We run passenger assistance at several airports and build and maintain our own field equipment. Too many passengers who can't walk far wait for a member of staff to push them to the gate. We need a self-driving wheelchair that takes one passenger and hand luggage from security to the gate, among pedestrians, then returns by itself.

Passengers may be frail, hurried or unfamiliar with the language. They must be able to see where they are going, stop the chair and ask for help. Bystanders must see it coming over a queue and be able to stop it too. It works indoors on tiles, carpet and ramps, for most of the day. If it fails, one attendant must be able to push it away. Our technicians change batteries and tyres in a small workshop, so neither job should mean dismantling the vehicle.

We need 50 a year. This is a middle-priced professional vehicle: cost matters, but after safety and time in service.

| Need | Target or limit |
|---|---|
| Passenger; luggage | 120 kg; 10 kg |
| Top speed | 5 km/h or more; terminal rule 6 km/h |
| Ramps, driving and holding | 6° |
| Emergency stop, top speed, dry level tiles | within 1 m |
| Stopping and person detection | ISO 13849-1, PL d |
| Distance per charge | at least 10 km |
| Existing chargers | 24 V, 5 A |
| Doorway, driven straight | 800 mm |
| Turn on the spot between walls | 2.3 m |
| Length; height | 1,400 mm; 2,250 mm |
| Floor clearance | at least 25 mm |
| Empty mass | at most 130 kg |
| Warning light | at least 1.6 m up |
| Seat width between its sides | at least 400 mm |
| One foot on the foot support | 1,200 N |
| Armrests | 1,200 N down on the pair; 250 N outward near the front of one |
| Grab on any upright | 150 N at 1.5 m, or at its top if lower |

**Design reasoning**

**1. Loads first**

I allow 115 kg for the chair, so it weighs 245 kg with passenger and bag. On 6°, with about 40 N of rolling drag, two driven wheels of 130 mm radius each need (245 × 9.81 × sin 6° + 40) × 0.13 / 2 = 19 N m. Accelerating at 0.5 m/s² raises that to 27 N m. For structure I take half the loaded weight, 1,200 N, on any one wheel.

**2. Two driven rear wheels, two front castors**

A steered axle can't turn the chair on the spot. A middle drive with castors at both ends can, but needs four castors and a suspension to keep the drive wheels on the floor. Rear drive steers by wheel-speed difference and leaves the middle free for batteries. The wheels are 580 mm apart; the swivels are 615 mm ahead of the axle and 610 mm apart. Two 50 mm rollers behind the axle limit backward tipping.

**3. Torque from a small motor**

A 24 V, 350 W motor gives 1.1 N m at 3,000 rpm. Driving the wheel directly, it would miss 19 N m by a factor of 17. One 25:1 spur pair with an 18-tooth pinion needs 450 teeth, a 450 mm wheel even at module 1. A worm fits, but resists being pushed by hand. Two 18/90 spur stages fit between motor and wheel:

- Torque: 1.1 × 25 × 0.92 = 25 N m rated; the driver's current limit allows 60 N m peak.
- Speed: 120 rpm, or 5.9 km/h.
- Second-stage teeth at peak: 1,067 N / (15.5 × 1.25 × 0.31) = 178 MPa at the root, and 474 × √(1,067 × 1.2 / (15.5 × 22.5)) = 910 MPa of contact pressure. Soft steel would pit at that, so the gears are case-hardened 16MnCr5.
- Holding: a 2 N m spring-applied brake on the motor gives 50 N m at the wheel. Its lever frees that wheel for pushing and inhibits driving.
- Wheel bearings: the wheel overhangs the outer one by 61 mm, so 1,200 N becomes 1,200 × 101 / 40 = 3.03 kN there. A sideways skid with 720 N adds 720 × 130 / 40 = 2.34 kN. The total of 5.4 kN is above a 6004's static rating of about 5 kN, so this is a 6204, rated for 6.55. The inner one takes 1.83 + 2.34 = 4.2 kN. A 6002 is rated for only 2.85 kN, so this is a 6203, rated for 4.75. It is as thick as the gear case's floor, so it stands 3 mm out of its seat, and clears the first stage's large gear by 1.5 mm. Skids are still to be tested.

**4. Castors pushed against a kerb**

Both drives at peak push with 2 × 60 / 0.13 = 920 N. Against one blocked castor, with 1,200 N on its 42 mm trail, the upper 6203 sees (920 × 129 + 1,200 × 42) / 38 = 4.4 kN and the lower 6204 5.4 kN. Their static ratings are 4.75 and 6.55 kN. The upper margin is only 7%, but this case also assumes all the weight in front. A kerb struck at speed can load both harder: that impact has to be worked out, and the bearings enlarged if need be. The bought castor wheels are rated for 100 kg, so 1,200 N is a short overload for them, to be tested.

**5. A low steel frame with raised front arms**

The castors need height above them, while the foot support and front scanner need the space between them. Low side rails therefore meet front tubes, and struts at 60° carry 100 × 30 × 3 mm arms over the castors. Arms, struts and front tubes are S355; most other frame parts are S235. Aluminium would save mass that the 130 kg limit doesn't demand, and would soften at its welds.

**6. Batteries below, electronics above, seat on top**

Two sealed 12 V, 40 Ah lead batteries lie between the rails. Lithium would be lighter, but needs its own management system. The electronics tray hinges above them. The seat comes off with two screws and one plug. Under the hatch, two more screws free the tray to swing up; the batteries lift out once their straps and plugs are undone. The price is a cushion about 555 to 585 mm above the floor, high for some transfers. A frail passenger could fall there, so the seat must come down to a height found in transfer trials. A thinner cushion gives a few centimetres at most; beyond that, the electronics must move and the frame under the seat be lowered.

**7. Foot support and armrests that stay where they are put**

Each armrest, and the footplate's left hinge, has a 20 mm journal, a friction washer and two disc springs. Their 800 N hold 4.2 N m; an armrest's weight asks 1.3 and the footplate's 2.

With the 1,200 N at the footplate's front edge, 100 mm off centre, the nearer rib takes 1,200 × 159 / 118 = 1,620 N. Its 27 × 8 mm section sees 1,620 × 163 / 972 = 272 MPa, so it is S355. The 250 N pull on an armrest, 330 mm ahead of its pivot, gives 106 MPa in the journal.

**8. Seeing and stopping**

Safety laser scanners watch ahead at 52 mm above the floor and behind at 74 mm. Five depth cameras see what those planes miss. A safety controller runs every stop on two channels and opens the contactor. One stop button faces the passenger; another is on the rear hoop, for bystanders.

A warning light on the backrest would disappear in a queue, so a 40 mm mast carries light, cameras and aerials. The screen and joystick stand on a 48 mm post at the passenger's right. The screen's camera, microphone and speaker are there for calling help; whether every passenger manages that is to be tested.

**9. Cables**

Leads run inside mast, hoop, post and front arms. Eight hoop leads part at one connector and four post leads at a coupler. Battery leads are 10 mm² and motor leads 6 mm². Each battery has a keyed, shrouded plug, so nobody works on a live terminal inside the chair.

**Making 50 a year**

- Frame, hoop and seat frame: sawn tube and laser-cut plate, welded and painted black. No tooling beyond jigs.
- Mast and post: mandrel-bent tube.
- Body cover: one vacuum-formed ABS piece, 6 mm sheet thinning to 2.9 mm. Injection tooling this large can't pay at 50. Drafted sides release it.
- Castor fairings and camera housings: printed ASA. Head, screen and button housings: sintered PA12.
- Gear cases and lids: milled aluminium, with bearing seats and dowel holes cut in one set-up.
- Shafts: turned, hardened and ground. Wheel hubs: turned aluminium.
- Electronics tray, luggage shelf and panels: laser-cut aluminium, bent where needed.
- Bought: motors, brakes, encoders, bearings, tyres, castor wheels, seat, batteries, scanners, cameras, computer, controllers, display and joystick.

**Assembly and service**

1. Weld each head tube into its arm and bore it; weld and paint the frame.
2. Build the gearmotors, bolt them on, and fit the wheels.
3. Fit the front scanner, footplate, front cameras and castors.
4. Wire the empty battery bay, clamp in the batteries, fit the tray, then plug the batteries in last.
5. Fit the cover with six screws.
6. Fit the bench-built hoop, shelf and mast with four screws and one plug.
7. Fit hatch, seat, post and screen; calibrate and validate the stops.

For a tyre or drive, the seat, hatch, hoop, brake levers and cover come off in that order.

**Check against the brief**

| Target | Verdict |
|---|---|
| 120 kg and 10 kg | Allowed for in every drive figure; load test to do |
| 5 to 6 km/h | 5.9 at the motor's rated speed; that the speed control keeps a lightly loaded chair under 6 is to be tested |
| 6° ramps | Torque met: 19 N m needed, 25 rated, 50 held; tyre grip to be tested |
| Stop within 1 m | To be tested: 1.63 × 0.15 + 1.63² / (2 × 2.4) = 0.8 m, assuming the rear tyres give 2.4 m/s² |
| PL d | Missed at the front corners, where only unrated cameras watch, and beside the wheel covers, which no safety scanner sees; laid out for it elsewhere, to be validated |
| 10 km | To be tested: 960 Wh × 0.6 / 260 W × 5.9 km/h = 13 km; drag on carpet to be measured |
| Most of the day | Missed on one charge: 960 Wh × 0.6 / 260 W = 2.2 h of driving, then about 5 h on the charger; battery swaps or more capacity to be worked out |
| Chargers | Met: 24 V, 5 A socket |
| 800 mm doorway | Chair met: 722 driving straight; scanner field width to be tested |
| 2.3 m turn | Met by geometry: 2.1, with castors swung out and 0.2 m of scanner field |
| Length; height | Met: about 1,245 with castors forward; 2,036 |
| Clearance | 29 under the rollers with the tyres unloaded, but missed at a ramp's foot: 29 − 215 × sin 6° = 7, and 40 − 258 × sin 6° = 13 under the cover's rear edge. The rollers must sit higher or nearer the axle, that edge be trimmed higher, and tipping be worked out again; to be tested with a passenger |
| Pushing by one attendant | Levers free both wheels; effort to be tested. Up 6°, loaded, it takes over 290 N with no brake on, so a way to hold the chair there has to be worked out |
| Battery change | Only seat, hatch and straps come off; to be tried in the workshop |
| Mass | 100 kg planned; my estimate of the parts is 115.2. Within 130 either way, but without the parts still to be added; to be weighed |
| Light | Met: above 1.8 m |
| Seat width | Met: 457 |
| Foot support | Nearer rib 272 MPa, in S355; hinge and welds to be tested |
| Armrests | Outward 106 MPa in the S355 journal, welds to be tested; downward to be tested |
| Grab | Mast 150 × 479 / 1,683 = 43 MPa; the hoop's two spigots below it 150 × 1,208 / (2 × 1,593) = 57 MPa; screen post 150 × 858 / 3,191 = 40 MPa; welds to be tested |
| Cost | Not costed |

**Weak spots**

- The castor fairings shade the front scanner from 60 to 100° on each side. Only cameras without a safety rating watch there, so turns are held to 0.3 m/s. Nor does a safety scanner see beside the wheel covers, whose rear corners swing out in a turn. Each front corner needs one of its own that looks over the fairing, which would trip a lower one as it swings, and back along the wheel cover; where it fits within the doorway width has to be worked out.
- There is no bumper, so the scanners' fields must stop the chair short of anyone already in its way, and be set from stops measured fully loaded, on the level and down 6°. Someone who steps in closer than that can still be struck, so a contact-sensing bumper has to be worked out before release.
- A hard sideways skid leaves the inner bearing of the wheel's shaft a margin of only 14%.
- A tyre change takes off the seat, hoop and cover, which is more dismantling than the brief wants. The side of each wheel cover must become a separate panel, so that the wheel comes off outward; this may weaken the cover. At the front the flat of that side ends 125 mm from the axle, short of the tyre's 130, so a new shape for the cover has to be worked out there, with the panel's edge and fixings.
- After reversing, a castor can swing to about 460 mm from the centre line, outside the doorway width. It could strike a foot, so the corner scanners' fields must cover that swing. In a doorway the computer doesn't change direction: stopped there, the chair waits until the way is clear, or calls an attendant.

**Open points**

- The model that follows has no corner scanners, bumper, lower seat or wheel panels yet.
- Corner scanners with their fields, bumper, seat height and wheel panels hold up its release; seat height and panels hold up the cover's mould too.
- The parts already come to 115.2 kg; those still to be added may take the chair well past the 115 kg allowed above, and the sums with 245 kg must then be redone.

design.py (build123d, millimetres) builds the pieces and their assembly, and ends with product, the parts list, where each made piece names the folder of its shop programs. Its other words: bodies: what moves as one, the first standing still; joins: how the copies of a body hold; joints: a tree, each at 0 in the pose drawn; after: joints that move first; holds_by: the pair that keeps a setting, or hand, or load; stops: copies that meet at the end of a range; couples: gears, screws, belts and cables; rolls: how it runs on the floor; cables: drawn only; order: each copy with the way it comes from, and how far; show: about six seconds of the product at work; along: threaded on before the wire is fixed; seat: steadied by a rider; carries: the load of its use; yearly: how many are made in a year; spec: the ratings, loads, sizes and flows of such a product; drives: what moves each axis; tools: tool points with their payload. Part 1 of 6:

FILE: design.py
"""Self-driving airport chair: two geared rear drives, two faired castors, a sliding seat, a screen post and a sensor mast.
The front is toward -y, the rider's left toward +x; the origin lies on the floor under the middle of the drive axle."""

import functools
import math
from collections import namedtuple

from build123d import *


X, Y, Z = Vector(1, 0, 0), Vector(0, 1, 0), Vector(0, 0, 1)
UP = (Align.CENTER, Align.CENTER, Align.MIN)
LEFT, RIGHT = SIDES = (1, -1)
PITCH = {3: 0.5, 4: 0.7, 5: 0.8, 6: 1, 6.35: 1.27, 8: 1.25, 10: 1.5, 12: 1.75}
CLEAR = {3: 3.4, 4: 4.5, 5: 5.5, 6: 6.6, 8: 9, 10: 11}
PILOT = {3.5: 2.7, 4.2: 3.3}  # for thread-forming screws
EDGE = 0.5  # lead-in chamfer of turned pieces
PRESS, BEARING_PRESS, SEAT_PLAY = 0.02, 0.01, 0.01  # interference under a hub and at a bearing (k5 shaft, N7 seat); play of an outer ring that slides (H7)

Drill = namedtuple("Drill", "at along d depth kind", defaults=["plain"])  # kind: plain, tap or ream
Tube = namedtuple("Tube", "w h wall length start end holes", defaults=[0, 0, ()])  # along z; start and end are mitres across w
Turned = namedtuple("Turned", "steps bores grooves", defaults=[(), ()])  # each step and bore: diameter, from, to
Groove = namedtuple("Groove", "d low high inside", defaults=[False])
Circlip = namedtuple("Circlip", "groove slot t band lug gap hole")  # DIN 471 and 472: the groove's diameter and width, then the ring
Gear = namedtuple("Gear", "module teeth low high")
Key = namedtuple("Key", "width length middle depth hub")  # DIN 6885 A: depth of the keyway in shaft and hub


def sin(degrees):
    return math.sin(math.radians(degrees))


def cos(degrees):
    return math.cos(math.radians(degrees))


def tan(degrees):
    return math.tan(math.radians(degrees))


def polar(radius, *angles):
    return [(radius * cos(a), radius * sin(a)) for a in angles]


def corners(dx, dy):
    return [(i * dx, j * dy) for j in (-1, 1) for i in (-1, 1)]


def grid(xs, ys):
    return [(x, y) for y in ys for x in xs]


def frame(origin, x, z):
    return Location(Plane(origin, x_dir=x, z_dir=z))


def facing(origin, z):
    return Location(Plane(origin, z_dir=z))


def point(place, *at):
    return (place * Pos(*at)).position


def way(place, direction):
    return point(place, direction) - place.position


def down(spots, top, d, depth, kind="plain"):
    """Holes drilled along -z from the height top."""
    return [Drill((x, y, top), -Z, d, depth, kind) for x, y in spots]


# ---------------------------------------------------------------- sizes: axes
WHEEL_X, WHEEL_R, TYRE_W = 290, 130, 85
SWIVEL_X, SWIVEL_Y, TRAIL = 305, -615, 42
CASTOR_R, CASTOR_W = 100, 50
SWIVEL_POSE = {LEFT: -15, RIGHT: -35}
ARM_PIVOT_Y, ARM_PIVOT_Z, ARM_SWING = -22, 729, 100
FOOT_PIVOT_Y, FOOT_PIVOT_Z, FOOT_SWING = -524, 109, 113
SEAT_TRAVEL, LATCH_SWING, RELEASE_SWING = 60, 8, 6
# Armrests and footplate stay where they are put: on a greased journal, two disc springs, DIN 2093 C 40, press an eye that is free to slide against a friction washer.
# Their 800 N hold 4.2 N m, and 2.8 in a stack that comes out 0.5 thin; an armrest's weight asks 1.3 and the footplate's 2
JOURNAL, DISC_FREE, DISC_FITTED = 20, 2.3, 1.75
DISC_SPRING, FRICTION_WASHER, SPRING_SHIM, END_WASHER = (20.4, 40, 1), (20.2, 32, 2), (20, 28, 1), (10.5, 30, 2.5)  # bore, outside and thickness
FRICTION_STACK = FRICTION_WASHER[2] + SPRING_SHIM[2] + 2 * DISC_FITTED

# ---------------------------------------------------------------- sizes: body cover
COVER_SHEET, COVER_WALL = 6, 2.9  # the sheet, and what forming leaves of it
HUMP_TOP, DECK_TOP, SKIRT = 435, 352, 40
NOSE_Y, NOSE_Z, NOSE_SLOPE = -490, 127, 8  # lower edge of the front face
NOSE_CROWN_Z, NOSE_CROWN_R, HUMP_FRONT = 271, 900, -427
HUMP_REAR, HUMP_REAR_SLOPE = 88, 24
HUMP_HALF_FRONT, HUMP_HALF_REAR, HUMP_DRAFT = 192, 228, 11.5
FENDER_X, FENDER_DRAFT = 360, 4.5
FENDER_FRONT, FENDER_SLOPE = -192, 22.5
TAIL_Y, TAIL_DRAFT = 258, 3
HUMP_CORNER_R, HUMP_EDGE_R, FENDER_TOP_R, FENDER_EDGE_R, COVE_R = 34, 15, 70, 18, 52
NOSE_HALF, NOTCH_Z, NOTCH_Y, NOTCH_SLOPE = 153, 250, -420, 60  # the front corners are trimmed away round the struts
SILL_Z, SILL_X, SILL_END_X = 72, 285, 345  # the sides' lower edge, which drops to the skirt across each wheel cover
NOSE_SCREW_X, NOSE_SCREW_Z = 93, 158
SIDE_SCREW_Y, SIDE_SCREW_Z = -140, 88
HOOP_SLOT, HOOP_SLOT_Y = (38, 74), 139
HATCH, HATCH_Y, HATCH_R = (320, 372), -216, 10  # under the seat; the electronics tray swings up through it, and the batteries lift out
HATCH_LAP, HATCH_LID_T, HATCH_FOAM = 10, 1.2, 4
SWITCH_PORT, PLUG_PORT, FUSE_PORT = 64, 32, 20  # in the right flank, over the main switch, the breaker and the charge socket, and the fuses
LEVER_SLOT = (190, 24)  # in the tail, for the brakes' release levers
VENT, VENT_PITCH, VENTS, VENT_Z = (150, 8), 16, 4, 198
SCANNER_NOTCH, SCANNER_NOTCH_R = (92, 156), 8  # in the tail, open downward, so that the cover lifts off over the rear scanner; its width and top

# ---------------------------------------------------------------- sizes: welded frame, under the cover
TUBE_W, TUBE_H, TUBE_WALL, TUBE_R = 40, 30, 2, 3
LIGHT_WALL, HEAVY_WALL, WELD_GAP = 1.5, 3, 0.2
TAB, COVER_TAB = 4, 5  # plate for tabs, forks and brackets; plate that takes the cover's M5 screws
RAIL_X, RAIL_Z, TOP_RAIL_Z = 150, 92, 410
RAIL_LOW, RAIL_TOP = RAIL_Z - TUBE_H / 2, RAIL_Z + TUBE_H / 2
RAIL_IN, RAIL_OUT = RAIL_X - TUBE_W / 2, RAIL_X + TUBE_W / 2
FRONT_Y, REAR_Y = -480, 192
FRONT_FACE, FRONT_BACK = FRONT_Y - TUBE_W / 2, FRONT_Y + TUBE_W / 2
UPRIGHT_YS = (-402, -88, 70)
KNEE_X, STRUT_ANGLE = 161, 60
ARM_X, ARM_Z, ARM_W, ARM_H, ARM_WALL, ARM_FRONT = 282, 261, 100, 30, 3, -648
ARM_LOW, ARM_TOP = ARM_Z - ARM_H / 2, ARM_Z + ARM_H / 2
STRUT_LENGTH = (ARM_LOW - RAIL_Z) / sin(STRUT_ANGLE)
STRUT_TOP_X = KNEE_X + STRUT_LENGTH * cos(STRUT_ANGLE)
GUSSET_REACH, GUSSET_DROP = 56, 38
STRUT_GROMMET, LEG_GROMMET, COVER_GROMMET = (20, 15, 25), (20, 15, 25), (12, 8, 16)  # hole, bore and flange
CABLE_HOLE, SMALL_CABLE_HOLE, GROMMET_LIP = STRUT_GROMMET[0], 14, 2
PLUG_DEPTH = 13  # tube end plugs
TIE_Z, TIE_Y, TIE_W, TIE_T, LOOM_R = 300, -115, 4.8, 1.3, 8  # cable ties hold each front loom to an upright and to a top rail
CARRIER_Z, CARRIER_HALF = 277, 232
CARRIER_Y = UPRIGHT_YS[2] + TUBE_H / 2 + TUBE_W / 2
DRIVE_PLATE_T, DRIVE_PLATE_LOW, DRIVE_PLATE_SILL, DRIVE_PLATE_TOP, DRIVE_PLATE_EAR = 10, 62, 84, 188, (40, 68)  # an ear under each lower bolt, from y to y
DRIVE_PLATE_WINDOW = [(-66, RAIL_TOP), (48, RAIL_TOP), (48, 173), (-42, 173), (-66, 149)]
STAY_W = 20
TRAY_TAB_Z, TRAY_MOUNT_X, TRAY_MOUNT_Y, TRAY_PIVOT_Y, TRAY_PIVOT_Z = 252, 117, -375, -118, 283
ROLLER_D, ROLLER_W, ROLLER_Y, ROLLER_Z, ROLLER_LUG_T = 50, 19, 215, 54, 10
SEAT_RAIL_X, SEAT_STUD_Y, SEAT_BOSS_Y, SEAT_BOSS_D, SEAT_RAIL_Z = 145, -360, -50, 22, 439
STUD_NECK, STUD_HEAD, STUD_HEAD_H, KEYHOLE = 10, 16, 3.5, 14
# All leads of hoop and mast part at one modular connector of size 24 B, on a plate under the cover
SOCKET_AT, SOCKET_Z, SOCKET_PLATE_T, SOCKET_OPENING, SOCKET_FOAM = (50, 25), 428, 3, (146, 50), (10, 6)
SOCKET_FLANGE, SOCKET_BODY, SOCKET_CUTOUT, SOCKET_SCREWS, HOOD_H = (140, 43, 5), (120, 43, 29), (108, 35), corners(65, 16), 56
SOCKET_INSERT, SOCKET_TAIL, HOOD_ENTRY = (106, 33, 12), 18, 13

# ---------------------------------------------------------------- sizes: drives
# In a drive's own frame z runs outward from the gear case's inner face and x upward from the wheel's axis.
CASE_X = RAIL_OUT + DRIVE_PLATE_T
MOTOR_PINION, FIRST_WHEEL = Gear(1, 18, 12.5, 24.5), Gear(1, 90, 14, 24)
LAY_PINION, OUTPUT_WHEEL = Gear(1.25, 18, 24, 41), Gear(1.25, 90, 25.5, 41)
BACKLASH, PRESSURE_ANGLE = 0.08, 20
LAY_AT = OUTPUT_WHEEL.module * (OUTPUT_WHEEL.teeth + LAY_PINION.teeth) / 2
MOTOR_AT = LAY_AT + FIRST_WHEEL.module * (FIRST_WHEEL.teeth + MOTOR_PINION.teeth) / 2
CASE_FLOOR, CASE_H, LID_T, LID_BOSS_D, LID_BOSS_H = 12, 42, 11, 59, 23.5
CASE_R, CASE_TOP_R, CASE_RIM, LUG_R, LUG_FILLET = 70, 53, 10, 11, 9
CASE_POCKET, LID_POCKET, POCKET_FROM = (41, 30), (44, 26), 40  # lightening pockets round the wheel's bearings: middle radius and width; the angle where they start
POCKET_FLOOR, LID_WELL_D = 4, 70
LUGS = [(-54, -54), (-54, 54), (42, -62), (42, 62)]
LID_SCREWS = [(CASE_RIM / 2 - CASE_R, 0), *[(MOTOR_AT + x, y) for x, y in polar(CASE_TOP_R - CASE_RIM / 2, -50, 50)]]
DOWELS = polar(CASE_R - CASE_RIM / 2, -100, 100)
JACK_SCREWS = polar(CASE_R - CASE_RIM / 2, -78, 78)  # two of the lid's own screws push it off its sealant
BEARINGS = {"6000": (10, 26, 8), "6001": (12, 28, 8), "6203": (17, 40, 12), "6204": (20, 47, 14)}
SEAL_D, SEAL_AT, SEAL_WEB_D = 35, 16, 30
RELIEF, RELIEF_DEPTH = 6, 1  # a seat's floor is sunk inside this ring, so that it touches the outer ring only
END_PLAY = 0.3  # room behind each bearing in the case, so that closing the lid never loads it
TAIL_PROUD = 3  # the wheel shaft's inner bearing stands this far out of its seat, 1.5 clear of the first wheel's teeth
GEAR_SHIM, HUB_SHIM, LOCK_WASHER = (20, 28, 1), (17, 24, 1.5), (8.7, 13.5, 2.5)  # bore, outside and thickness
MOTOR_D, MOTOR_L, MOTOR_SPIGOT = 102, 100, 40
MOTOR_SCREWS = polar(36, 45, 135, 225, 315)
BRAKE_D, BRAKE_L, BRAKE_FLANGE, BRAKE_DISC, BRAKE_LEVER_AT = 76, 37, 5, 5.5, 20
BRAKE_SCREWS = polar(33, 60, 180, 300)
ENCODER_D, ENCODER_L = 36, 16
ENCODER_SCREWS = polar(23, 90, 270)
CAP_D, CAP_L, CAP_WALL, CAP_FLANGE = 84, 60, 2, 3
CAP_SCREWS = polar(47, 90, 270)
LEVER_FROM, LEVER_TO = 40, 280
PINION_CLIP = Circlip(7.6, 0.9, 0.8, 1.5, 3.2, 1.8, 1.2)
PINION_KEY, LAY_KEY, GEAR_KEY = Key(2, 10, 18.5, 1.2, 1), Key(4, 10, 18.5, 2.5, 1.8), Key(6, 14, 33, 3.5, 2.8)
WHEEL_KEY, BRAKE_KEY = Key(5, 36, 104, 3, 2.3), Key(3, 10, -MOTOR_L - 12, 1.8, 1.4)
PINION_BORE, FIRST_BORE, OUTPUT_BORE, HUB_BORE, BRAKE_BORE = 8, 12, 22, 17, 10
LAYSHAFT = Turned([(10 + BEARING_PRESS, 4, CASE_FLOOR), (FIRST_BORE + PRESS, CASE_FLOOR, LAY_PINION.low), (LAY_PINION.module * (LAY_PINION.teeth + 2), LAY_PINION.low, LAY_PINION.high),
                   (13, LAY_PINION.high, CASE_H), (10 + BEARING_PRESS, CASE_H, CASE_H + 8)])
HUB_FROM, HUB_TO = 82, 126
OUTPUT_SHAFT = Turned([(17 + BEARING_PRESS, 3, CASE_FLOOR + TAIL_PROUD), (23, CASE_FLOOR + TAIL_PROUD, 20), (26, 20, OUTPUT_WHEEL.low), (OUTPUT_BORE + PRESS, OUTPUT_WHEEL.low, OUTPUT_WHEEL.high - 0.2),
                       (20 + BEARING_PRESS, OUTPUT_WHEEL.high - 0.2, HUB_FROM - HUB_SHIM[2]), (HUB_BORE - 0.02, HUB_FROM - HUB_SHIM[2], HUB_TO - 1), (12, HUB_TO - 1, HUB_TO + 19)])
WHEEL_AT = WHEEL_X - CASE_X
BEAD_D, RIM_W, RIM_D, RIM_T = 100, 55, 122, 5  # rim for a 3.00-4 tyre
RIM_IN, RIM_OUT, RIM_BORE = WHEEL_AT - RIM_W / 2, WHEEL_AT + RIM_W / 2, 62
WHEEL_HUB = Turned([(RIM_D, RIM_IN - RIM_T, RIM_IN), (BEAD_D, RIM_IN, RIM_OUT)], [(80, RIM_IN - RIM_T, HUB_FROM), (HUB_BORE, HUB_FROM, HUB_TO), (RIM_BORE, HUB_TO, RIM_OUT)])
RIM_SCREWS = polar(41, *range(30, 360, 60))
HUB_HOLES, HUB_HOLE_D = polar(31, *range(0, 360, 60)), 26
FIRST_WHEEL_HOLES = down(polar(25, *range(30, 360, 60)), FIRST_WHEEL.high, 18, FIRST_WHEEL.high - FIRST_WHEEL.low)
OUTPUT_WHEEL_HOLES = down(polar(34, *range(30, 360, 60)), OUTPUT_WHEEL.high, 24, OUTPUT_WHEEL.high - OUTPUT_WHEEL.low)

# ---------------------------------------------------------------- sizes: castors, from the floor under the swivel with y trailing
HEAD_FOOT_D, HEAD_D, HEAD_NECK, HEAD_BORE, HEAD_LOW, HEAD_TOP = 54, 47, 35, 32, 216, 284.5
LOWER_BORE, LOWER_D, LOWER_W = BEARINGS["6204"]
UPPER_BORE, UPPER_D, UPPER_W = BEARINGS["6203"]
LOWER_AT, UPPER_AT, SWIVEL_CLIP = 222, 261, Circlip(49.5, 1.85, 1.75, 4.4, 6.4, 7.3, 2.5)
LOWER_SHOULDER, STACK_TOP = LOWER_AT + LOWER_W, UPPER_AT + UPPER_W
HEAD_TUBE = Turned([(HEAD_FOOT_D, HEAD_LOW, ARM_LOW), (HEAD_D, ARM_LOW, ARM_TOP + 3), (HEAD_NECK, ARM_TOP + 3, HEAD_TOP)],
                   [(LOWER_D - BEARING_PRESS, HEAD_LOW, LOWER_SHOULDER), (UPPER_D + SEAT_PLAY, LOWER_SHOULDER, STACK_TOP + 0.5), (HEAD_BORE, STACK_TOP + 0.5, HEAD_TOP)],
                   [Groove(SWIVEL_CLIP.groove, LOWER_AT - SWIVEL_CLIP.slot, LOWER_AT, inside=True)])
FORK_GAP, CROWN_TOP, CROWN_T, CROWN_BORE, CROWN_FRONT, CROWN_REAR, FORK_EYE_R = 64, 214, 8, 22, -26, 58, 16
# The stem is pressed into the crown, which holds it with 100 N m; its nut clamps crown, collar, both inner rings and their spacer against its head
CROWN_LOW = CROWN_TOP - CROWN_T
STEM = Turned([(30, CROWN_LOW - 5, CROWN_LOW), (CROWN_BORE + 2 * PRESS, CROWN_LOW, CROWN_TOP - 0.2), (LOWER_BORE - 0.01, CROWN_TOP - 0.2, LOWER_SHOULDER - 0.5),
               (UPPER_BORE - 0.01, LOWER_SHOULDER - 0.5, STACK_TOP - 0.5), (12, STACK_TOP - 0.5, STACK_TOP + 10)])
LOWER_ABUTMENT = 26  # of collar and spacer on the 6204's inner ring, beyond its rounded corners
STEM_COLLAR = Turned([(LOWER_ABUTMENT, CROWN_TOP, LOWER_AT)], [(LOWER_BORE + 0.2, CROWN_TOP, LOWER_AT)])
STEM_SPACER = Turned([(LOWER_ABUTMENT, LOWER_SHOULDER, LOWER_SHOULDER + 10), (UPPER_D - 1, LOWER_SHOULDER + 10, UPPER_AT - 10), (24, UPPER_AT - 10, UPPER_AT)],
                     [(UPPER_BORE + 0.2, LOWER_SHOULDER, UPPER_AT)])  # its flange keeps it on the axis until the stem comes
# Each axle spacer is pressed into its bearing and centres the hub spacer, so that the wheel goes into the fork as one piece
CASTOR_HUB, FORK_PLAY, SPACER_PILOT = 56, 0.2, 11
CASTOR_BORE, CASTOR_SEAT_D, CASTOR_SEAT_W = BEARINGS["6001"]
CASTOR_SEAT = CASTOR_HUB / 2 - CASTOR_SEAT_W
HUB_SPACER = Turned([(16, -CASTOR_SEAT, CASTOR_SEAT)], [(SPACER_PILOT + 0.2, -CASTOR_SEAT, CASTOR_SEAT)])
AXLE_SPACER = Turned([(17, FORK_PLAY - FORK_GAP / 2, -CASTOR_HUB / 2), (CASTOR_BORE + BEARING_PRESS, -CASTOR_HUB / 2, -CASTOR_SEAT), (SPACER_PILOT, -CASTOR_SEAT, 6 - CASTOR_SEAT)],
                     [(8.2, FORK_PLAY - FORK_GAP / 2, 6 - CASTOR_SEAT)])
POD_HALF, POD_DRAFT, POD_WALL, POD_EDGE_R, POD_EYE = 51, 1.5, 2.5, 14, 26
POD_LOW, POD_TOP, POD_REAR = 46, 233, 148
POD_LIP, POD_CHIN_Y, POD_BROW_Y = (-83, 81), -48, -38
POD_SHOULDER, POD_RADII = (92, 146), (22, 62, 100)
POD_SCREWS = [(-15, 40), (15, 40)]

# ---------------------------------------------------------------- sizes: footplate
FOOT_T, FOOT_Z, FOOT_HALF, FOOT_FRONT, FOOT_REAR, FOOT_LIP = 3, 89, 142, -714, -506, 17
FOOT_CHEEK, FOOT_CHEEK_Y, FOOT_CHEEK_START, FOOT_CHEEK_END = 22, -619, -690, -536
RIB_T, RIB_LOW, RIB_TAPER_Y, EAR_R = 8, 62, -650, 17
# Each rib turns on a sleeve that is bolted to its bracket. Only the left rib is clamped; the right one has 2 of room inward and 4.5 outward for the welds' scatter
HINGE_X, HINGE_T, HINGE_FLANGE_D, HINGE_FLANGE_T = 43, 10, 28, 5.5
HINGE_FACE, HINGE_JOURNAL_L = HINGE_X + HINGE_T, RIB_T + FRICTION_STACK
CROSS_RIB_Y, CROSS_RIB_H, HEEL_STOP_T, HEEL_STOP_L = -640, 14, 10, 36
FOOT_NOTCH_Y, FOOT_BAY, MAT_T = -556, (86, -538), 3  # the bay, x and y, lets the springs in

# ---------------------------------------------------------------- sizes: safety laser scanners, which hang head down below z = 0, with their backs toward +y
SCANNER_W, SCANNER_BODY_H, SCANNER_D, SCANNER_H, SCAN_PLANE, SCANNER_WINDOW = 80, 42, 70, 84, -72, 14
SCANNER_SCREW_X, SCANNER_SOCKET_X, SCANNER_ROW = 30, 9, -8  # two M5 in its top, and two beside the sockets in its back
SCANNER_Y, SCANNER_TOP = FRONT_BACK - TAB - SCANNER_W / 2, 124  # between the two front tubes; it scans 52 above the floor, under the footplate
REAR_SCANNER_Y, REAR_SCANNER_TOP = 300, 146  # it scans 74 above the floor, and stays clear of it when the chair tips on its rollers
REAR_BRACKET_END, REAR_BRACKET_R = -14, 6

# ---------------------------------------------------------------- sizes: batteries and electronics
BATTERY, BATTERY_YS, BATTERY_Z = (197, 165, 170), (-313, -147), 50
BATTERY_FLOOR, BAY_Y = BATTERY_Z - LIGHT_WALL, sum(BATTERY_YS) / 2
TERMINAL_X, TERMINAL_Y, TERMINAL_D, TERMINAL_H = 76, 55, 16, 5
# Each battery's two leads end in a shrouded, keyed plug. The sockets stand mouth up on the right side rail, under the hatch.
POWER_PLUG, POWER_NOSE, POWER_POLES, POWER_SCREWS, POWER_SCREW_Z = (37, 16, 48), (33, 12, 15), (-8, 8), (-9.5, 9.5), 19
POWER_YS, POWER_Z, PLUG_BRACKET_X, PLUG_BRACKET_T, PLUG_BRACKET_W = (BAY_Y - 45, BAY_Y + 45), 141, -134, 3, 16
THIN = 2  # sheet for the electronics' tray and plates, and for the shelf
STRAP_W, STRAP_T, STRAP_ROD_X, STRAP_END, STRAP_ROD_L = 30, 5, 115, 124, 200
STRAP_PAD, STRAP_PAD_X, STRAP_GAP = (40, 30), 70, 7  # foam under each end of a strap, squeezed to the gap
LUG_T, LUG_L, SPRING_WASHER = 1.5, 22, (6.1, 11.8, 1.6)
# The tray rests on two buffers at the front and turns in two rubber bushes at the rear, where all its leads come in
TRAY_HALF, TRAY_FRONT, TRAY_REAR, TRAY_LIP, BUFFER = 126, -414, -70, 20, 15
TRAY_Z = TRAY_TAB_Z + TAB + BUFFER
TRAY_MOUNTS = [(s * TRAY_MOUNT_X, TRAY_MOUNT_Y) for s in SIDES]
TRAY_PIN, BUSH_D, BUSH_FLANGE_D, BUSH_FLANGE_L, BUSH_L = 6, 12, 18, 8, 16
# A bought unit: its sizes, its middle on the plate that carries it, its M4 holes, its sockets, and its M6 posts with the way that each lug points
Unit = namedtuple("Unit", "size at screws sockets fins posts", defaults=[(), 0, ()])
COMPUTER = Unit((140, 130, 58), (-32, -345), corners(55, 50), grid(range(-55, 56, 22), (-57, 57)), 15)
USB_HUB = Unit((50, 60, 22), (75, -305), [(0, -12), (0, 12)], [*corners(11, 22), (0, 0)])
INERTIAL_UNIT = Unit((36, 36, 18), (85, -235), [(-11, 0), (11, 0)], [(0, 0)])
ROUTER = Unit((83, 74, 25), (-60, -112), [(-28, 0), (28, 0)], [*corners(19, 29), (0, 29)])
CONVERTER_19V = Unit((50, 74, 32), (16, -112), [(0, -16), (0, 16)], [(0, -29), (0, 29)], 6)
CONVERTER_12V = CONVERTER_19V._replace(at=(76, -112), sockets=corners(11, 29))
TRAY_UNITS = (COMPUTER, USB_HUB, INERTIAL_UNIT, ROUTER, CONVERTER_19V, CONVERTER_12V)
FAN, FAN_T, FAN_AT, FAN_SCREWS = 60, 25, (75, -378), corners(25, 25)
BOARD, BOARD_T, BOARD_AT, BOARD_SCREWS, STANDOFF = (180, 116), 1.6, (-26, -216), [*corners(85, 53), (0, -34), (0, 34)], 10
PLUG, MOTOR_PLUG, PLUG_KEY, SOCKET_DEPTH = (12, 7, 16), (18, 10, 26), 2, 6
BOARD_PLUGS = {"supply": (-70, -47), "19 V": (-52, -47), "12 V": (-38, -47), "charger": (-21, -47), "fan": (-5, -47), "contactor": (11, -47), "driver": (30, -47), "left brake": (50, -47),
               "right brake": (68, -47), "safety outputs": (-66, 50), "safety inputs": (-35, 50), "hoop": (-6, 50), "screen stop": (18, 50), "seat": (34, 50), "joystick": (49, 50), "link": (66, 50)}
SAFETY_CONTROLLER = Unit((100, 120, 68), (160, BAY_Y), corners(40, 45), [(0, -40), *grid((-30, 0, 30), (0, 40))])  # on a plate on the left side rail
CONTROLLER_SCREW_YS = (BAY_Y - 69, BAY_Y + 69)
PANEL_HALF, PANEL_TOP, PANEL_Y = 126, 268, REAR_Y + TUBE_W / 2  # on the service panel x is across and y is the height
PANEL_BOLTS, PANEL_BOSS_D = (-90, -25, 25, 90), 12
BRACKET_BOLTS = PANEL_BOLTS[1:3]  # these also hold the rear scanner's bracket
MOTOR_DRIVER = Unit((150, 100, 44), (46, 170), corners(62, 22), grid(range(-24, 25, 16), (42,)), 16, [(-44, -41, 180), (44, -41, 180), *[(x, 41, 90) for x in (-66, -44, 44, 66)]])
CONTACTOR = Unit((64, 50, 44), (-82, 145), [(-22, 6), (22, 6)], [(16, 14)], posts=[(-16, -16, 90), (16, -16, 0)])
PANEL_UNITS = (MOTOR_DRIVER, CONTACTOR)
# The control panel hangs on the right top rail, behind the flank's ports; on it x is the chair's y, and y the height
CONTROL_X, CONTROL_FRONT, CONTROL_REAR, CONTROL_LOW, CONTROL_STEP, CONTROL_ROW = -202, -388, -128, 270, 365, 315
CONTROL_SCREW_YS, CHARGE_Y, CHARGE_HOLE, FUSE_Y, FUSE_PITCH, FUSE_DEPTH = (-360, -270, -180), -326, 22.3, -358, 32, 40
FUSE_HOLDER = Unit((28, 64, 34), (-150, CONTROL_ROW), [(0, -24), (0, 24)], posts=[(0, -16, -90), (0, 16, 180)])
MAIN_SWITCH = Unit((56, 60, 34), (-212, CONTROL_ROW), [(-21, 23), (21, -23)], posts=[(0, -16, -90), (0, 16, 0)])
BREAKER = Unit((56, 44, 34), (-276, CONTROL_ROW), [(-20, 12), (20, 12)], posts=[(-16, -8, -90), (16, -8, -90)])
CONTROL_UNITS, SWITCH_KNOB, BREAKER_KNOB = (FUSE_HOLDER, MAIN_SWITCH, BREAKER), 38, 12
LEVER_X = CASE_X - MOTOR_L - BRAKE_LEVER_AT

# ---------------------------------------------------------------- sizes: seat
SLIDE_FRONT, SLIDE_REAR, SLIDE_H, SLIDE_FLOOR, SLIDE_NUT = -390, -8, 23, 2.5, 8.5
SEAT_Z = SEAT_RAIL_Z + SLIDE_H
RUNNER_T, LATCH_D, LATCH_PIN, LATCH_Z = 6, 8, 4, 451
LATCH_KNEE_Y, LATCH_GRIP = -452, (-484, 474)  # the release bar rises to the cushion's front edge; y and z
LATCH_Y = SLIDE_FRONT + ((SEAT_Z - RUNNER_T - LATCH_Z) * cos(LATCH_SWING) - LATCH_D / 2) / sin(LATCH_SWING)
SEAT_SOCKET = (150, 502)  # of the seat switch, in the pan's rear face; x and z
SEAT_HALF, SEAT_BAR_YS, SEAT_BAR_H, SEAT_PLATE_T, SLEEVE_D = 226, (-175, -30), 20, 8, 16
SEAT_SHIM, SEAT_SHIM_W = 2.5, 20  # the welded frame is 5 wider than the bought seat; slotted shims fill what is left at each screw
SEAT_PLATE_IN = SEAT_HALF + SEAT_SHIM
SEAT_PLATE_OUT = SEAT_PLATE_IN + SEAT_PLATE_T
SEAT_SEAM, SEAT_GROOVE_X, GROOVE_D, GROOVE_LIFT, WELT_D, PANEL_CORNER_R = 514, 69, 13, 1.5, 6, 36
PAN_SIDE_X, PAN_SIDE = 196, [(-445, SEAT_SEAM), (-270, 562), (-170, 562), (-60, SEAT_SEAM)]  # the pan's rim rises along each bolster; y and z
BOLSTER_SEAM_Y, EDGE_SEAM_D = -250, 4
CUSHION_SCREWS, BACK_SCREWS, BELT_BOLT = [(-130, 498), (-75, 498)], [(-14, 610), (-8, 680)], (-95, 535)  # y and z
SEAT_PLATE = [(-202, SEAT_Z - 6), (-148, SEAT_Z - 6), (-136, 482), (-69, 482), (-57, SEAT_Z - 6), (4, SEAT_Z - 6), (14, 700), (6, 758), (-48, 758), (-52, 590), (-100, 556), (-202, 505)]
# y, half width, underside, top in the middle, top of the bolsters
CUSHION_ROWS = [(-494, 120, 530, 551, 551), (-491, 152, 518, 562, 562), (-484, 180, 503, 572, 572), (-470, 203, 486, 580, 580), (-448, 220, 468, 584, 584), (-415, 230, 458, 584, 586),
                (-370, 234, 456, 580, 588), (-315, 234, 456, 574, 592), (-260, 230, 456, 568, 597), (-205, 223, 456, 563, 598), (-155, 220, 456, 559, 588), (-110, 218, 456, 556, 566),
                (-70, 216, 456, 554, 555), (-35, 208, 457, 552, 552), (-8, 190, 460, 546, 546)]
# z, half width, front in the middle, how far the bolsters stand forward, thickness
BACK_ROWS = [(557, 200, -18, 40, 62), (590, 213, -15, 52, 68), (635, 219, -11, 60, 70), (685, 221, -4, 64, 70), (735, 221, 6, 62, 68), (785, 217, 18, 54, 64), (830, 207, 31, 44, 60),
             (872, 190, 45, 34, 56), (910, 170, 60, 25, 52), (944, 149, 74, 17, 46), (970, 129, 86, 10, 40), (988, 106, 96, 5, 31), (998, 78, 104, 2, 21), (1003, 40, 110, 0, 11)]
UPPER_PANEL, LOWER_PANEL = [(96, 986), (55, 742)], [(80, 559), (65, 687)]  # the seams' open ends and corners, x and z
# Each arm's journal is turned on its boss: 250 N outward, 330 ahead of the pivot, is 83 N m, 106 MPa in its solid root and 83 in the bar's eye
PIVOT_D, PIVOT_FACE, PIVOT_SPIGOT = 40, 272, 32
PIVOT_L = PIVOT_FACE - SEAT_PLATE_OUT
ARM_BAR_T, ARM_BAR_H, ARM_BAR_TAIL, ARM_BAR_REACH, PAD_SCREWS = 20, 35, 40, 235, (100, 220)
# Inside each pad a cheek on the boss carries a wedge: the bar lies on its top, and the raised bar's tail meets its back; y and z from the pivot
CHEEK, CHEEK_RADII, CHEEK_T = [(23, 23), (-8, 23), (-86, -6), (-86, -32), (-20, -43), (23, -23)], [22, 20, 5, 5, 10, 22], 6
CHEEK_WELD, CHEEK_WELD_AT, ARM_STOP_REACH, ARM_STOP_NOSE, ARM_STOP_T = (40, 8), (-50, -23), 82, 10, 15
ARM_BAR_X, ARM_JOURNAL_L = PIVOT_FACE + FRICTION_WASHER[2] + ARM_BAR_T / 2, ARM_BAR_T + FRICTION_STACK
PAD_SEAM, PAD_SEAM_D = [(-372, 724), (-150, 715), (-60, 699)], 3  # y and z
# y, middle, half width, underside, top
PAD_ROWS = [(-388, 274, 19, 726, 740), (-384, 274, 25, 721, 745), (-370, 275, 29, 718, 750), (-335, 277, 33, 714, 758), (-285, 280, 36, 711, 767), (-225, 284, 38, 707, 774), (-165, 288, 39, 702, 777),
            (-105, 291, 39, 692, 777), (-55, 293, 38, 683, 775), (-15, 294, 37, 685, 772), (10, 295, 35, 698, 768), (22, 295, 29, 714, 762), (26, 295, 20, 728, 754)]

# ---------------------------------------------------------------- sizes: rear hoop, in its own leaning frame
HOOP_Y, HOOP_Z, HOOP_LEAN, HOOP_TUBE = 146, 433, 15.5, 30
HOOP = frame((0, HOOP_Y, HOOP_Z), X, (0, sin(HOOP_LEAN), cos(HOOP_LEAN)))
HOOP_X, HOOP_FOOT, HOOP_SHOULDER, HOOP_TOP, HOOP_ANGLE = 210, -80, 406, 583, 34
HOOP_TOP_X = HOOP_X - (HOOP_TOP - HOOP_SHOULDER) * tan(HOOP_ANGLE)
SPIGOT, SPIGOT_WALL, SPIGOT_TOP, HOOP_SCREWS = 25, 3, 35, (-10, 20)
SPIGOT_STRIP = (16, 56, 8)  # welded into each spigot for the screws' threads
SPIGOT_FOOT = (CARRIER_Z + TUBE_H / 2 - HOOP_Z) / cos(HOOP_LEAN)
SHELF_HALF, SHELF_FRONT, SHELF_REAR, SHELF_LOW, SHELF_RIM = 250, 172, 476, 358, 403  # a tray, whose rim keeps the bag on
SHELF_TOP, SHELF_ARM_W, SHELF_ARM_END, SHELF_SCREW_YS = SHELF_LOW + THIN, 20, 440, (215, 410)
SHELF_ARM_X, SHELF_ARM_Z = HOOP_X + (HOOP_TUBE - SHELF_ARM_W) / 2, SHELF_TOP + HOOP_TUBE / 2
SHELF_ARM_Y = HOOP_Y + (SHELF_ARM_Z - HOOP_Z) * tan(HOOP_LEAN) + HOOP_TUBE / 2 / cos(HOOP_LEAN)
SIDE_CAMERA_AT, SIDE_CAMERA_TURN, SIDE_CABLE_AT = (245, 134, 488), 40, 58
STOP_BOX = [(92, 584), (166, 563), (176, 545), (160, 478), (128, 478), (92, 532)]  # x and height on the left shoulder
STOP_BOX_D, STOP_BOX_WALL, STOP_BOX_SCREWS, STOP_BOX_CABLE = 46, 2.5, (122, 175), 148  # the last two along the shoulder
STOP_LID_SCREWS = [(98, 576), (132, 484)]
BUTTON_HOLE, STOP_BUTTON_AT, RESET_BUTTON_AT = 16.2, 0.68, 0.62  # shares of the box's top and side

# ---------------------------------------------------------------- sizes: mast and head
MAST_D, MAST_WALL, MAST_KNEE, MAST_BEND, MAST_BEND_R, MAST_RISE = 40, 1.5, 142, 11.5, 160, 874
MAST_PLATE, MAST_PAD_T, MAST_FLANGE_T, MAST_SCREWS = (68, 58), 6, 6, corners(26, 21)
MAST_PAD = HOOP * Pos(0, 0, HOOP_TOP + HOOP_TUBE / 2)
MAST = MAST_PAD * Pos(0, 0, MAST_PAD_T + MAST_FLANGE_T)
MAST_UPPER = Pos(0, 0, MAST_KNEE) * Rot(MAST_BEND, 0, 0)
HEAD_AT = 726
HEAD = MAST * MAST_UPPER * Pos(0, 0, HEAD_AT)
WING = [(130, 0), (130, 34), (108, 58), (38, 79)]  # half of the head seen from the front
WING_PLAN = [(130, 32), (130, -12), (112, -36)]
HEAD_NOSE = [(-30, 0), (-62, 0), (-90, 60), (-40, 79), (-30, 79)]  # y and z
HEAD_NOSE_HALF, HEAD_WALL, HEAD_CAMERA_Z, HEAD_CAMERA_DIP = 54, 3, 41, 25
COLLAR_D, COLLAR_TOP, COLLAR_SCREWS, HEAD_CABLE_Z = 54, 116, (90, 106), 30
RIDER_CAMERA, RIDER_CAMERA_Y, RIDER_CAMERA_Z = (28, 12, 24), -40, 98
HEAD_LID_T, HEAD_LID_SCREWS = 2, [(-64, 23), (64, 23), (-66, -27), (66, -27)]
BEACON_D, BEACON_AT, BEACON_BASE, BEACON_LENS, BEACON_SCREWS = 66, (98, -2), 17, 36, [(0, -20), (0, 20)]
BEACON_NECK, BEACON_NECK_L = 60, 6  # the lens is sealed on by its maker
BEACON_NOTCHES, BEACON_NOTCH = 12, (3, 5, 10)  # finger grips round its base
AERIALS, AERIAL_L = [(-102, -12), (-56, -8)], 200

# ---------------------------------------------------------------- sizes: depth cameras and their housings, which look toward -y
CAMERA_W, CAMERA_H, CAMERA_D, CAMERA_SCREWS = 90, 25, 25, (-22.5, 22.5)
HOUSING_W, HOUSING_H, HOUSING_D, HOUSING_R = 116, 38, 54, 16
TONGUE_D, TONGUE_PLAY, TONGUE_SCREW_X, TONGUE_SCREW_Y, HOUSING_WEB = 12, 0.5, 40, 6, 4
HOUSING_VENTS, HOUSING_VENT_PITCH = 7, 11

# ---------------------------------------------------------------- sizes: screen post, screen and joystick
POST_D, POST_WALL, POST_LEAN, POST_SLANT, POST_BEND_R, POST_TURN = 48, 2, 20, 140, 240, 210
POST_FLANGE_D, POST_FLANGE_T, POST_SCREWS, POST_CABLE_HOLE = 92, 6, polar(38, 60, 120, 240, 300), 52
POST_PAD = (90, 96, 6)  # inside the arm, for the screws' threads
POST_FOOT = Pos(-ARM_X, -510, ARM_TOP) * Rot(0, 0, POST_TURN)
POST = POST_FOOT * Pos(0, 0, POST_FLANGE_T)
POST_X, POST_Y, _ = point(POST, POST_SLANT * sin(POST_LEAN), 0, 0)
POST_TOP, POST_RAIL, POST_RAIL_LOW, RAIL_SCREW_ZS = 882, (10, 20), 513, (533, 640, 854)
COUPLER_D, COUPLER_L, COUPLER_AT, COUPLER_SLEEVE_L = 16, 70, 15, 40  # the post's leads part in its foot
SCREEN_X, SCREEN_Y, SCREEN_W, SCREEN_H, SCREEN_D, SCREEN_TILT, SCREEN_WALL = -207, -566, 276, 250, 56, 14.5, 3
BRACKET_T, BRACKET_BEND_R, BRACKET_D, BRACKET_FROM, CHIN_H, CHIN_FROM = 5, 8, 66, -152, 34, -84
# A rib inside the housing ties the bracket across the post: 500 N on the screen's far end is 90 MPa there
SCREEN_RIB, SCREEN_RIB_H, POST_WAY_D, POST_WAY_Y = (-134, -80, 0), 30, 16, 12.5
SCREEN_BASE = Pos(SCREEN_X, SCREEN_Y, POST_TOP + BRACKET_T)
SCREEN_FACE = Rot(SCREEN_TILT, 0, 0)
SCREEN_SCREWS = [(x, y) for x in (-62, 118) for y in (14, 44)]
DISPLAY, DISPLAY_Z, VESA = (262, 45, 200), 139, corners(50, 50)  # VESA 100, M4
DISPLAY_CLAMP = (16, -60)  # an M3 into the display's lead clamp
BUTTON_XS, BUTTON_DROP, BUTTON_CABLE_AT = (22, 70, 110), 20, (56, 32)
BUTTON_COVER, BUTTON_COVER_H, BUTTON_COVER_SCREWS = (0, 134, 22), 36, [(38, 28), (126, 28)]  # its ends and its front
BUTTON_RIB_D, BUTTON_RIB_H = 20, 4  # a round rib in front of each push button
JOYSTICK_Z, JOYSTICK_H, JOYSTICK_REACH, JOYSTICK_D = 725, 32, 62, 56
CLAMP_D, CLAMP_SCREW_Y, CLAMP_GAP, CLAMP_EAR, INSERT = 60, 34, 1, 9, (5, 6, 8)

# ---------------------------------------------------------------- screws: standard, thread, length
# Every machine screw and nut in steel or aluminium that has no nylon insert or locking washer is set with medium threadlocker.
SCREWS = {
    "Motor screw": ("ISO4762", 5, 16), "Brake screw": ("ISO4762", 4, 45), "Encoder screw": ("ISO4762", 3, 8), "Cap screw": ("ISO7380", 4, 10),
    "Lid screw": ("ISO4762", 5, 20), "Drive bolt": ("ISO4762", 8, 65), "Rim screw": ("ISO4762", 5, 16), "Axle bolt": ("ISO4762", 8, 85),
    "Pod screw": ("ISO7380", 5, 25), "Scanner screw": ("ISO4762", 5, 12), "Rear scanner screw": ("ISO7380", 5, 12), "Socket screw": ("ISO7380", 4, 8),
    "Terminal screw": ("ISO7380", 6, 10), "Tray screw": ("ISO7380", 4, 6), "Unit screw": ("ISO7380", 4, 8), "Fan screw": ("ISO7380", 4, 10),
    "Board screw": ("ISO7380", 3, 6), "Panel screw": ("ISO7380", 4, 12), "Panel bolt": ("ISO4762", 6, 16), "Cover screw": ("ISO7380", 5, 10),
    "Slide screw": ("ISO7380", 8, 12), "Seat bolt": ("ISO7380", 8, 30), "Seat screw": ("ISO7380", 6, 20),
    "Belt bolt": ("ISO4762", 8, 16), "Pad screw": ("ISO7380", 6, 45), "Hoop screw": ("ISO7380", 6, 12), "Mast screw": ("ISO4762", 6, 12),
    "Post screw": ("ISO7380", 6, 16), "Camera screw": ("ISO4762", 3, 8), "Display screw": ("ISO7380", 4, 20), "Beacon screw": ("ISO7380", 4, 10),
    "Clamp screw": ("ISO4762", 5, 16), "Joystick screw": ("ISO7380", 4, 16), "Housing screw": ("TAPPING", 3.5, 13), "Shelf screw": ("TAPPING", 4.2, 9.5),
    "Box screw": ("TAPPING", 4.2, 9.5), "Box lid screw": ("TAPPING", 3.5, 13), "Collar screw": ("TAPPING", 4.2, 13), "Head screw": ("TAPPING", 3.5, 13),
    "Screen screw": ("TAPPING", 4.2, 16), "Control screw": ("ISO7380", 4, 8), "Control panel screw": ("TAPPING", 4.2, 9.5), "Button cover screw": ("ISO7380", 4, 40),
    "Rail screw": ("TAPPING", 3.5, 6.5), "Hinge bolt": ("ISO7380", 10, 30), "Arm screw": ("ISO7380", 10, 16), "Battery socket screw": ("ISO4762", 3, 20),
    "Controller screw": ("ISO7380", 4, 8), "Controller plate screw": ("TAPPING", 4.2, 9.5), "Lead clamp screw": ("ISO7380", 3, 16),
}


# ================================================================ features
def block(x0, x1, y0, y1, z0, z1, mode=Mode.ADD):
    with Locations((min(x0, x1), min(y0, y1), min(z0, z1))):
        Box(abs(x1 - x0), abs(y1 - y0), abs(z1 - z0), align=Align.MIN, mode=mode)


def rod(at, direction, d, length, mode=Mode.ADD):
    with Locations(facing(at, direction)):
        Cylinder(d / 2, length, align=UP, mode=mode)


def drill(holes):
    for hole in holes:
        rod(hole.at, hole.along, hole.d, hole.depth, Mode.SUBTRACT)


def drill_blind(holes):
    """Tapped blind holes: the core hole runs on three pitches past the thread."""
    drill(holes)
    drill([h._replace(d=h.d - PITCH[h.d], depth=h.depth + 3 * PITCH[h.d]) for h in holes])


def mirrored(half):
    """The closed outline whose right half is given."""
    return [*half, *[(-x, y) for x, y in reversed(half) if x]]


def shape(points, radii=0, plane=Plane.XY):
    """A polygon with rounded corners: one radius for all, or one for each."""
    radii = radii if isinstance(radii, (list, tuple)) else [radii] * len(points)
    with BuildSketch(plane) as sketch:
        with BuildLine():
            Polyline(*points, close=True)
        make_face()
        for corner, r in zip(points, radii):
            if r:
                fillet(sketch.vertices().sort_by_distance((*corner, 0))[0], r)
    return sketch.sketch


def stadium(w, h, r, plane):
    with BuildSketch(plane) as sketch:
        RectangleRounded(w, h, r) if r < h / 2 else SlotOverall(w, h)
    return sketch.sketch


def bent(line, t, plane, radius=None):
    """The section of sheet t thick along a middle line, bent to this inside radius, or else to one of t."""
    line = [Vector(p) for p in line]
    ways = [(b - a).normalized() for a, b in zip(line, line[1:])]
    normals = [Vector(-w.Y, w.X) for w in ways]
    steps = [normals[0], *[(a + b) / (1 + a.dot(b)) for a, b in zip(normals, normals[1:])], normals[-1]]
    turns = [0, *[math.copysign(1, a.cross(b).Z) for a, b in zip(ways, ways[1:])], 0]
    faces = [[((p + n * side * t / 2).X, (p + n * side * t / 2).Y, abs(turn) * ((radius or t) + t * (1 - side * turn) / 2)) for p, n, turn in zip(line, steps, turns)] for side in (1, -1)]
    outline = faces[0] + faces[1][::-1]
    return shape([p[:2] for p in outline], [p[2] for p in outline], plane)


def contour(steps, outward):
    """The corners (r, z) along turned steps (outward 1) or bores (-1), with a lead-in on each edge that stands proud."""
    points = []
    for k, (d, low, high) in enumerate(steps):
        for z, inward, neighbour in ((low, 1, k - 1), (high, -1, k + 1)):
            rise = outward * (d - steps[neighbour][0]) / 2 if 0 <= neighbour < len(steps) else 9
            edge = min(EDGE, rise / 4, (high - low) / 4)
            points += [(d / 2 - outward * edge, z), (d / 2, z + inward * edge)][::inward] if rise > 0 else [(d / 2, z)]
    return points


def half_section(piece):
    inside = contour(piece.bores, -1) if piece.bores else [(0, piece.steps[0][1]), (0, piece.steps[-1][2])]
    section = shape(contour(piece.steps, 1) + inside[::-1], plane=Plane.XZ)
    if not piece.grooves:
        return section
    with BuildSketch(mode=Mode.PRIVATE) as grooved:
        add(shape(contour(piece.steps, 1) + inside[::-1]))
        for groove in piece.grooves:
            add(shape(rectangle(groove.d / 2, 0 if groove.inside else 2 * groove.d, groove.low, groove.high)), mode=Mode.SUBTRACT)
    return Plane.XZ * grooved.sketch


def turned(piece):
    with BuildPart() as part:
        revolve(half_section(piece), Axis.Z)
    return part.part


def sawn(tube):
    """A length of rectangular tube along z, mitred and drilled."""
    with BuildPart() as part:
        with BuildSketch(Plane.XY.offset(-tube.w)):
            RectangleRounded(tube.w, tube.h, tube_radius(tube))
            RectangleRounded(tube.w - 2 * tube.wall, tube.h - 2 * tube.wall, tube_radius(tube) - tube.wall, mode=Mode.SUBTRACT)
        extrude(amount=tube.length + 2 * tube.w)
        split(bisect_by=Plane((0, 0, 0), z_dir=(-sin(tube.start), 0, cos(tube.start))), keep=Keep.TOP)
        split(bisect_by=Plane((0, 0, tube.length), z_dir=(-sin(tube.end), 0, cos(tube.end))), keep=Keep.BOTTOM)
        drill(tube.holes)
    return part.part


def tube_radius(tube):
    return max(TUBE_R, tube.wall + 1)


def plate(outline, t, holes=(), radii=0):
    """A flat piece from z = 0 to t."""
    with BuildPart() as part:
        extrude(shape(outline, radii), t, dir=Z)
        drill(holes)
    return part.part


def rectangle(x0, x1, y0, y1):
    return [(x0, y0), (x1, y0), (x1, y1), (x0, y1)]

def eased(rows, count):
    """Rows at even steps, on curves that pass through the given ones and never overshoot them."""
    steps = [math.dist(a, b) for a, b in zip(rows, rows[1:])]
    rates = [[(v - u) / h for u, v in zip(a, b)] for a, b, h in zip(rows, rows[1:], steps)]
    slopes = [rates[0], *([2 * p * q / (p + q) if p * q > 0 else 0 for p, q in zip(a, b)] for a, b in zip(rates, rates[1:])), rates[-1]]
    out = []
    for i in range(count):
        s, k = i * sum(steps) / (count - 1), 0
        while k < len(steps) - 1 and s > steps[k]:
            s, k = s - steps[k], k + 1
        t, h = s / steps[k], steps[k]
        out.append([(1 + 2 * t) * (1 - t) ** 2 * a + t * (1 - t) ** 2 * h * p + t * t * (3 - 2 * t) * b + t * t * (t - 1) * h * q
                    for a, b, p, q in zip(rows[k], rows[k + 1], slopes[k], slopes[k + 1])])
    return out


def upholstered(sections):
    """A smooth solid through closed curves, each given by its points."""
    with BuildPart() as part:
        loft([Face(Wire([Edge.make_spline([Vector(p) for p in points], periodic=True, parameters=list(range(len(points) + 1)))])) for points in sections])
    return part.part


def tooth_gaps(gear):
    """The gaps between involute teeth, with a tooth on +x."""
    pitch = gear.module * gear.teeth / 2
    base, root, tip = pitch * cos(PRESSURE_ANGLE), pitch - 1.25 * gear.module, pitch + 1.1 * gear.module

    def involute(r):
        angle = math.acos(min(base / r, 1))
        return math.tan(angle) - angle

    def flank(r, side):
        half = (math.pi * gear.module / 2 + BACKLASH) / (2 * pitch) + involute(r) - involute(pitch)
        return r * math.cos(half), side * r * math.sin(half)

    start = max(base, root)
    with BuildSketch() as gap:
        with BuildLine():
            for side in (1, -1):
                ThreePointArc(flank(start, side), flank((start + tip) / 2, side), flank(tip, side))
                if start > root:
                    Line(flank(root, side), flank(start, side))
            Line(flank(root, 1), flank(root, -1))
            Polyline(flank(tip, 1), (tip + 1, 0), flank(tip, -1))
        make_face()
    return [Pos(0, 0, gear.low) * Rot(0, 0, (k + 0.5) * 360 / gear.teeth) * gap.face() for k in range(gear.teeth)]


def gear_blank(gear, bore):
    return Turned([(gear.module * (gear.teeth + 2), gear.low, gear.high)], [(bore, gear.low, gear.high)])


def key_seat(key, d):
    """The floor of a keyway on the +x side of a shaft along z."""
    return frame((d / 2 - key.depth, 0, key.middle), Z, X)


def keyway(key, d):
    with BuildSketch(Plane(key_seat(key, d))) as sketch:
        SlotOverall(key.length, key.width)
    return sketch.sketch


def broach(key, bore, low, high):
    block(0, bore / 2 + key.hub, -key.width / 2, key.width / 2, low, high, Mode.SUBTRACT)


# ================================================================ standard parts
@functools.cache
def socket_screw(standard, d, length):
    head, high = {"ISO4762": {3: (5.5, 3), 4: (7, 4), 5: (8.5, 5), 6: (10, 6), 6.35: (9.5, 6.35), 8: (13, 8), 10: (16, 10)},
                  "ISO7380": {3: (5.7, 1.65), 4: (7.6, 2.2), 5: (9.5, 2.75), 6: (10.5, 3.3), 8: (14, 4.4), 10: (17.5, 5.5)},
                  "TAPPING": {3.5: (6.6, 2.9), 4.2: (8, 3.5)}}[standard][d]
    tip = (0.1 * d, 0.8 * d) if standard == "TAPPING" else (0.38 * d, min(0.12 * d, 0.6))
    with BuildPart() as part:
        with BuildSketch(Plane.XZ):
            with BuildLine():
                Polyline((0, high), (0, -length), (tip[0], -length), (d / 2, tip[1] - length), (d / 2, 0), (head / 2, 0))
                if standard == "ISO4762":
                    Polyline((head / 2, 0), (head / 2, 0.9 * high), (head / 2 - 0.1 * high, high), (0, high))
                else:
                    low = high * (0.15 if standard == "ISO7380" else 0.55)
                    Line((head / 2, 0), (head / 2, low))
                    RadiusArc((head / 2, low), (0.4 * d, high), -0.55 * head)
                    Line((0.4 * d, high), (0, high))
            make_face()
        revolve(axis=Axis.Z)
        with BuildSketch(Plane.XY.offset(high)):
            RegularPolygon(d * (0.38 if standard == "ISO4762" else 0.3), 6, major_radius=False)
        extrude(amount=-0.55 * high, mode=Mode.SUBTRACT)
    return part.part


def screw(name):
    return socket_screw(*SCREWS[name])


@functools.cache
def make_nut(d, flats, high, collar=0):
    """A hexagon nut; with a collar, a nylon-insert nut."""
    with BuildPart() as part:
        with BuildSketch():
            RegularPolygon(flats / 2, 6, major_radius=False)
        extrude(amount=high)
        if collar:
            with Locations((0, 0, high)):
                Cone(0.47 * flats, 0.4 * flats, collar, align=UP)
        rod((0, 0, 0), Z, d, high + collar, Mode.SUBTRACT)
    return part.part


@functools.cache
def make_ring(bore, d, high):
    with BuildPart() as part:
        Cylinder(d / 2, high, align=UP)
        Cylinder(bore / 2, high, align=UP, mode=Mode.SUBTRACT)
    return part.part


@functools.cache
def make_bearing_inner(name):
    bore, d, width = BEARINGS[name]
    return turned(Turned([(bore + 0.32 * (d - bore), 0, width)], [(bore, 0, width)]))


@functools.cache
def make_bearing_outer(name):
    """The outer ring with its balls and two sunk seals."""
    bore, d, width = BEARINGS[name]
    with BuildPart() as part:
        Cylinder(d / 2, width, align=UP)
        chamfer(part.edges().filter_by(GeomType.CIRCLE), 0.3)
        drill([Drill((0, 0, 0), Z, bore + 0.355 * (d - bore), width), Drill((0, 0, 0), Z, d - 0.25 * (d - bore), 0.4), Drill((0, 0, width), -Z, d - 0.25 * (d - bore), 0.4)])
    return part.part


def make_key(key):
    with BuildPart() as part:
        with BuildSketch():
            SlotOverall(key.length, key.width)
        extrude(amount=key.width)
        chamfer([edge for face in part.faces().filter_by(Plane.XY) for edge in face.edges()], 0.3 if key.width > 4 else 0.2)
    return part.part


def make_standoff(d, flats, length):
    with BuildPart() as part:
        Cylinder(0.59 * flats, length, align=UP)
        chamfer(part.edges().filter_by(GeomType.CIRCLE), 0.08 * flats)
        with BuildSketch():
            RegularPolygon(flats / 2, 6, major_radius=False, rotation=30)
        extrude(amount=length, mode=Mode.INTERSECT)
        rod((0, 0, 0), Z, d, length, Mode.SUBTRACT)
    return part.part


def make_dowel(d, length):
    with BuildPart() as part:
        Cylinder(d / 2, length, align=UP)
        chamfer(part.edges().filter_by(GeomType.CIRCLE), d / 10)
    return part.part


def make_shoulder_screw(d, length, thread, reach, head, high):
    """ISO 7379, with the shoulder's end on z = 0."""
    with BuildPart() as part:
        revolve(half_section(Turned([(thread, -reach, 0), (d - 0.04, 0, length), (head, length, length + high)])), Axis.Z)
        with BuildSketch(Plane.XY.offset(length + high)):
            RegularPolygon(d / 4, 6, major_radius=False)
        extrude(amount=-0.6 * high, mode=Mode.SUBTRACT)
    return part.part


@functools.cache
def make_disc_spring():
    """At its free height, with its outer rim on z = 0."""
    bore, d, t = DISC_SPRING
    with BuildPart() as part:
        revolve(shape([(d / 2, 0), (d / 2, t), (bore / 2, DISC_FREE), (bore / 2, DISC_FREE - t)], plane=Plane.XZ), Axis.Z)
    return part.part


def make_seat_shim():
    """A pack of leaves, whose slot opens toward -y."""
    with BuildPart() as shim:
        with BuildSketch():
            RectangleRounded(SEAT_SHIM_W, SEAT_SHIM_W, 3)
            with Locations((0, -SEAT_SHIM_W / 2)):
                SlotCenterToCenter(SEAT_SHIM_W, CLEAR[6], rotation=90, mode=Mode.SUBTRACT)
        extrude(amount=SEAT_SHIM)
    return shim.part


def make_circlip(clip, side):
    """On a shaft (side 1) or in a bore (-1); it thins toward its lugs."""
    seat, across = clip.groove / 2, clip.gap / 2 + clip.hole
    with BuildPart() as ring:
        with BuildSketch():
            with Locations((0, side * 0.2 * clip.band)):
                Circle(seat + side * 0.8 * clip.band)
            if side < 0:
                Circle(seat)
                with Locations((0, -0.2 * clip.band)):
                    Circle(seat - 0.8 * clip.band, mode=Mode.SUBTRACT)
            with Locations((0, -seat - side * clip.lug / 2 + side * 0.5)):
                Rectangle(2 * (across + clip.hole), clip.lug + 1)
            Circle(seat, mode=Mode.SUBTRACT if side > 0 else Mode.INTERSECT)
            Rectangle(clip.gap, 2 * clip.groove, align=(Align.CENTER, Align.MAX), mode=Mode.SUBTRACT)
            with Locations(*[(s * across, -seat - side * (clip.lug - clip.hole)) for s in SIDES]):
                Circle(clip.hole / 2, mode=Mode.SUBTRACT)
        extrude(amount=clip.t)
    return ring.part


def make_threaded_rod():
    return turned(Turned([(6, -STRAP_ROD_L, 0)]))


def make_wing_nut():
    with BuildPart() as nut:
        Cone(6, 4.8, 7.8, align=UP)
        extrude(shape(mirrored([(5.5, 2.8), (15, 11), (15, 15.6), (10, 15.6), (4, 7.8)]), [0, 3, 2, 2, 0, 0, 2, 2, 3, 0], Plane.XZ), 1.2, both=True)
        rod((0, 0, 0), Z, 6, 16, Mode.SUBTRACT)
    return nut.part


def make_clinch_nut():
    with BuildPart() as part:
        Cylinder(5.5, 4, align=UP)
        rod((0, 0, 0), -Z, 8.7, 0.9)
        rod((0, 0, -0.9), Z, 6, 4.9, Mode.SUBTRACT)
    return part.part
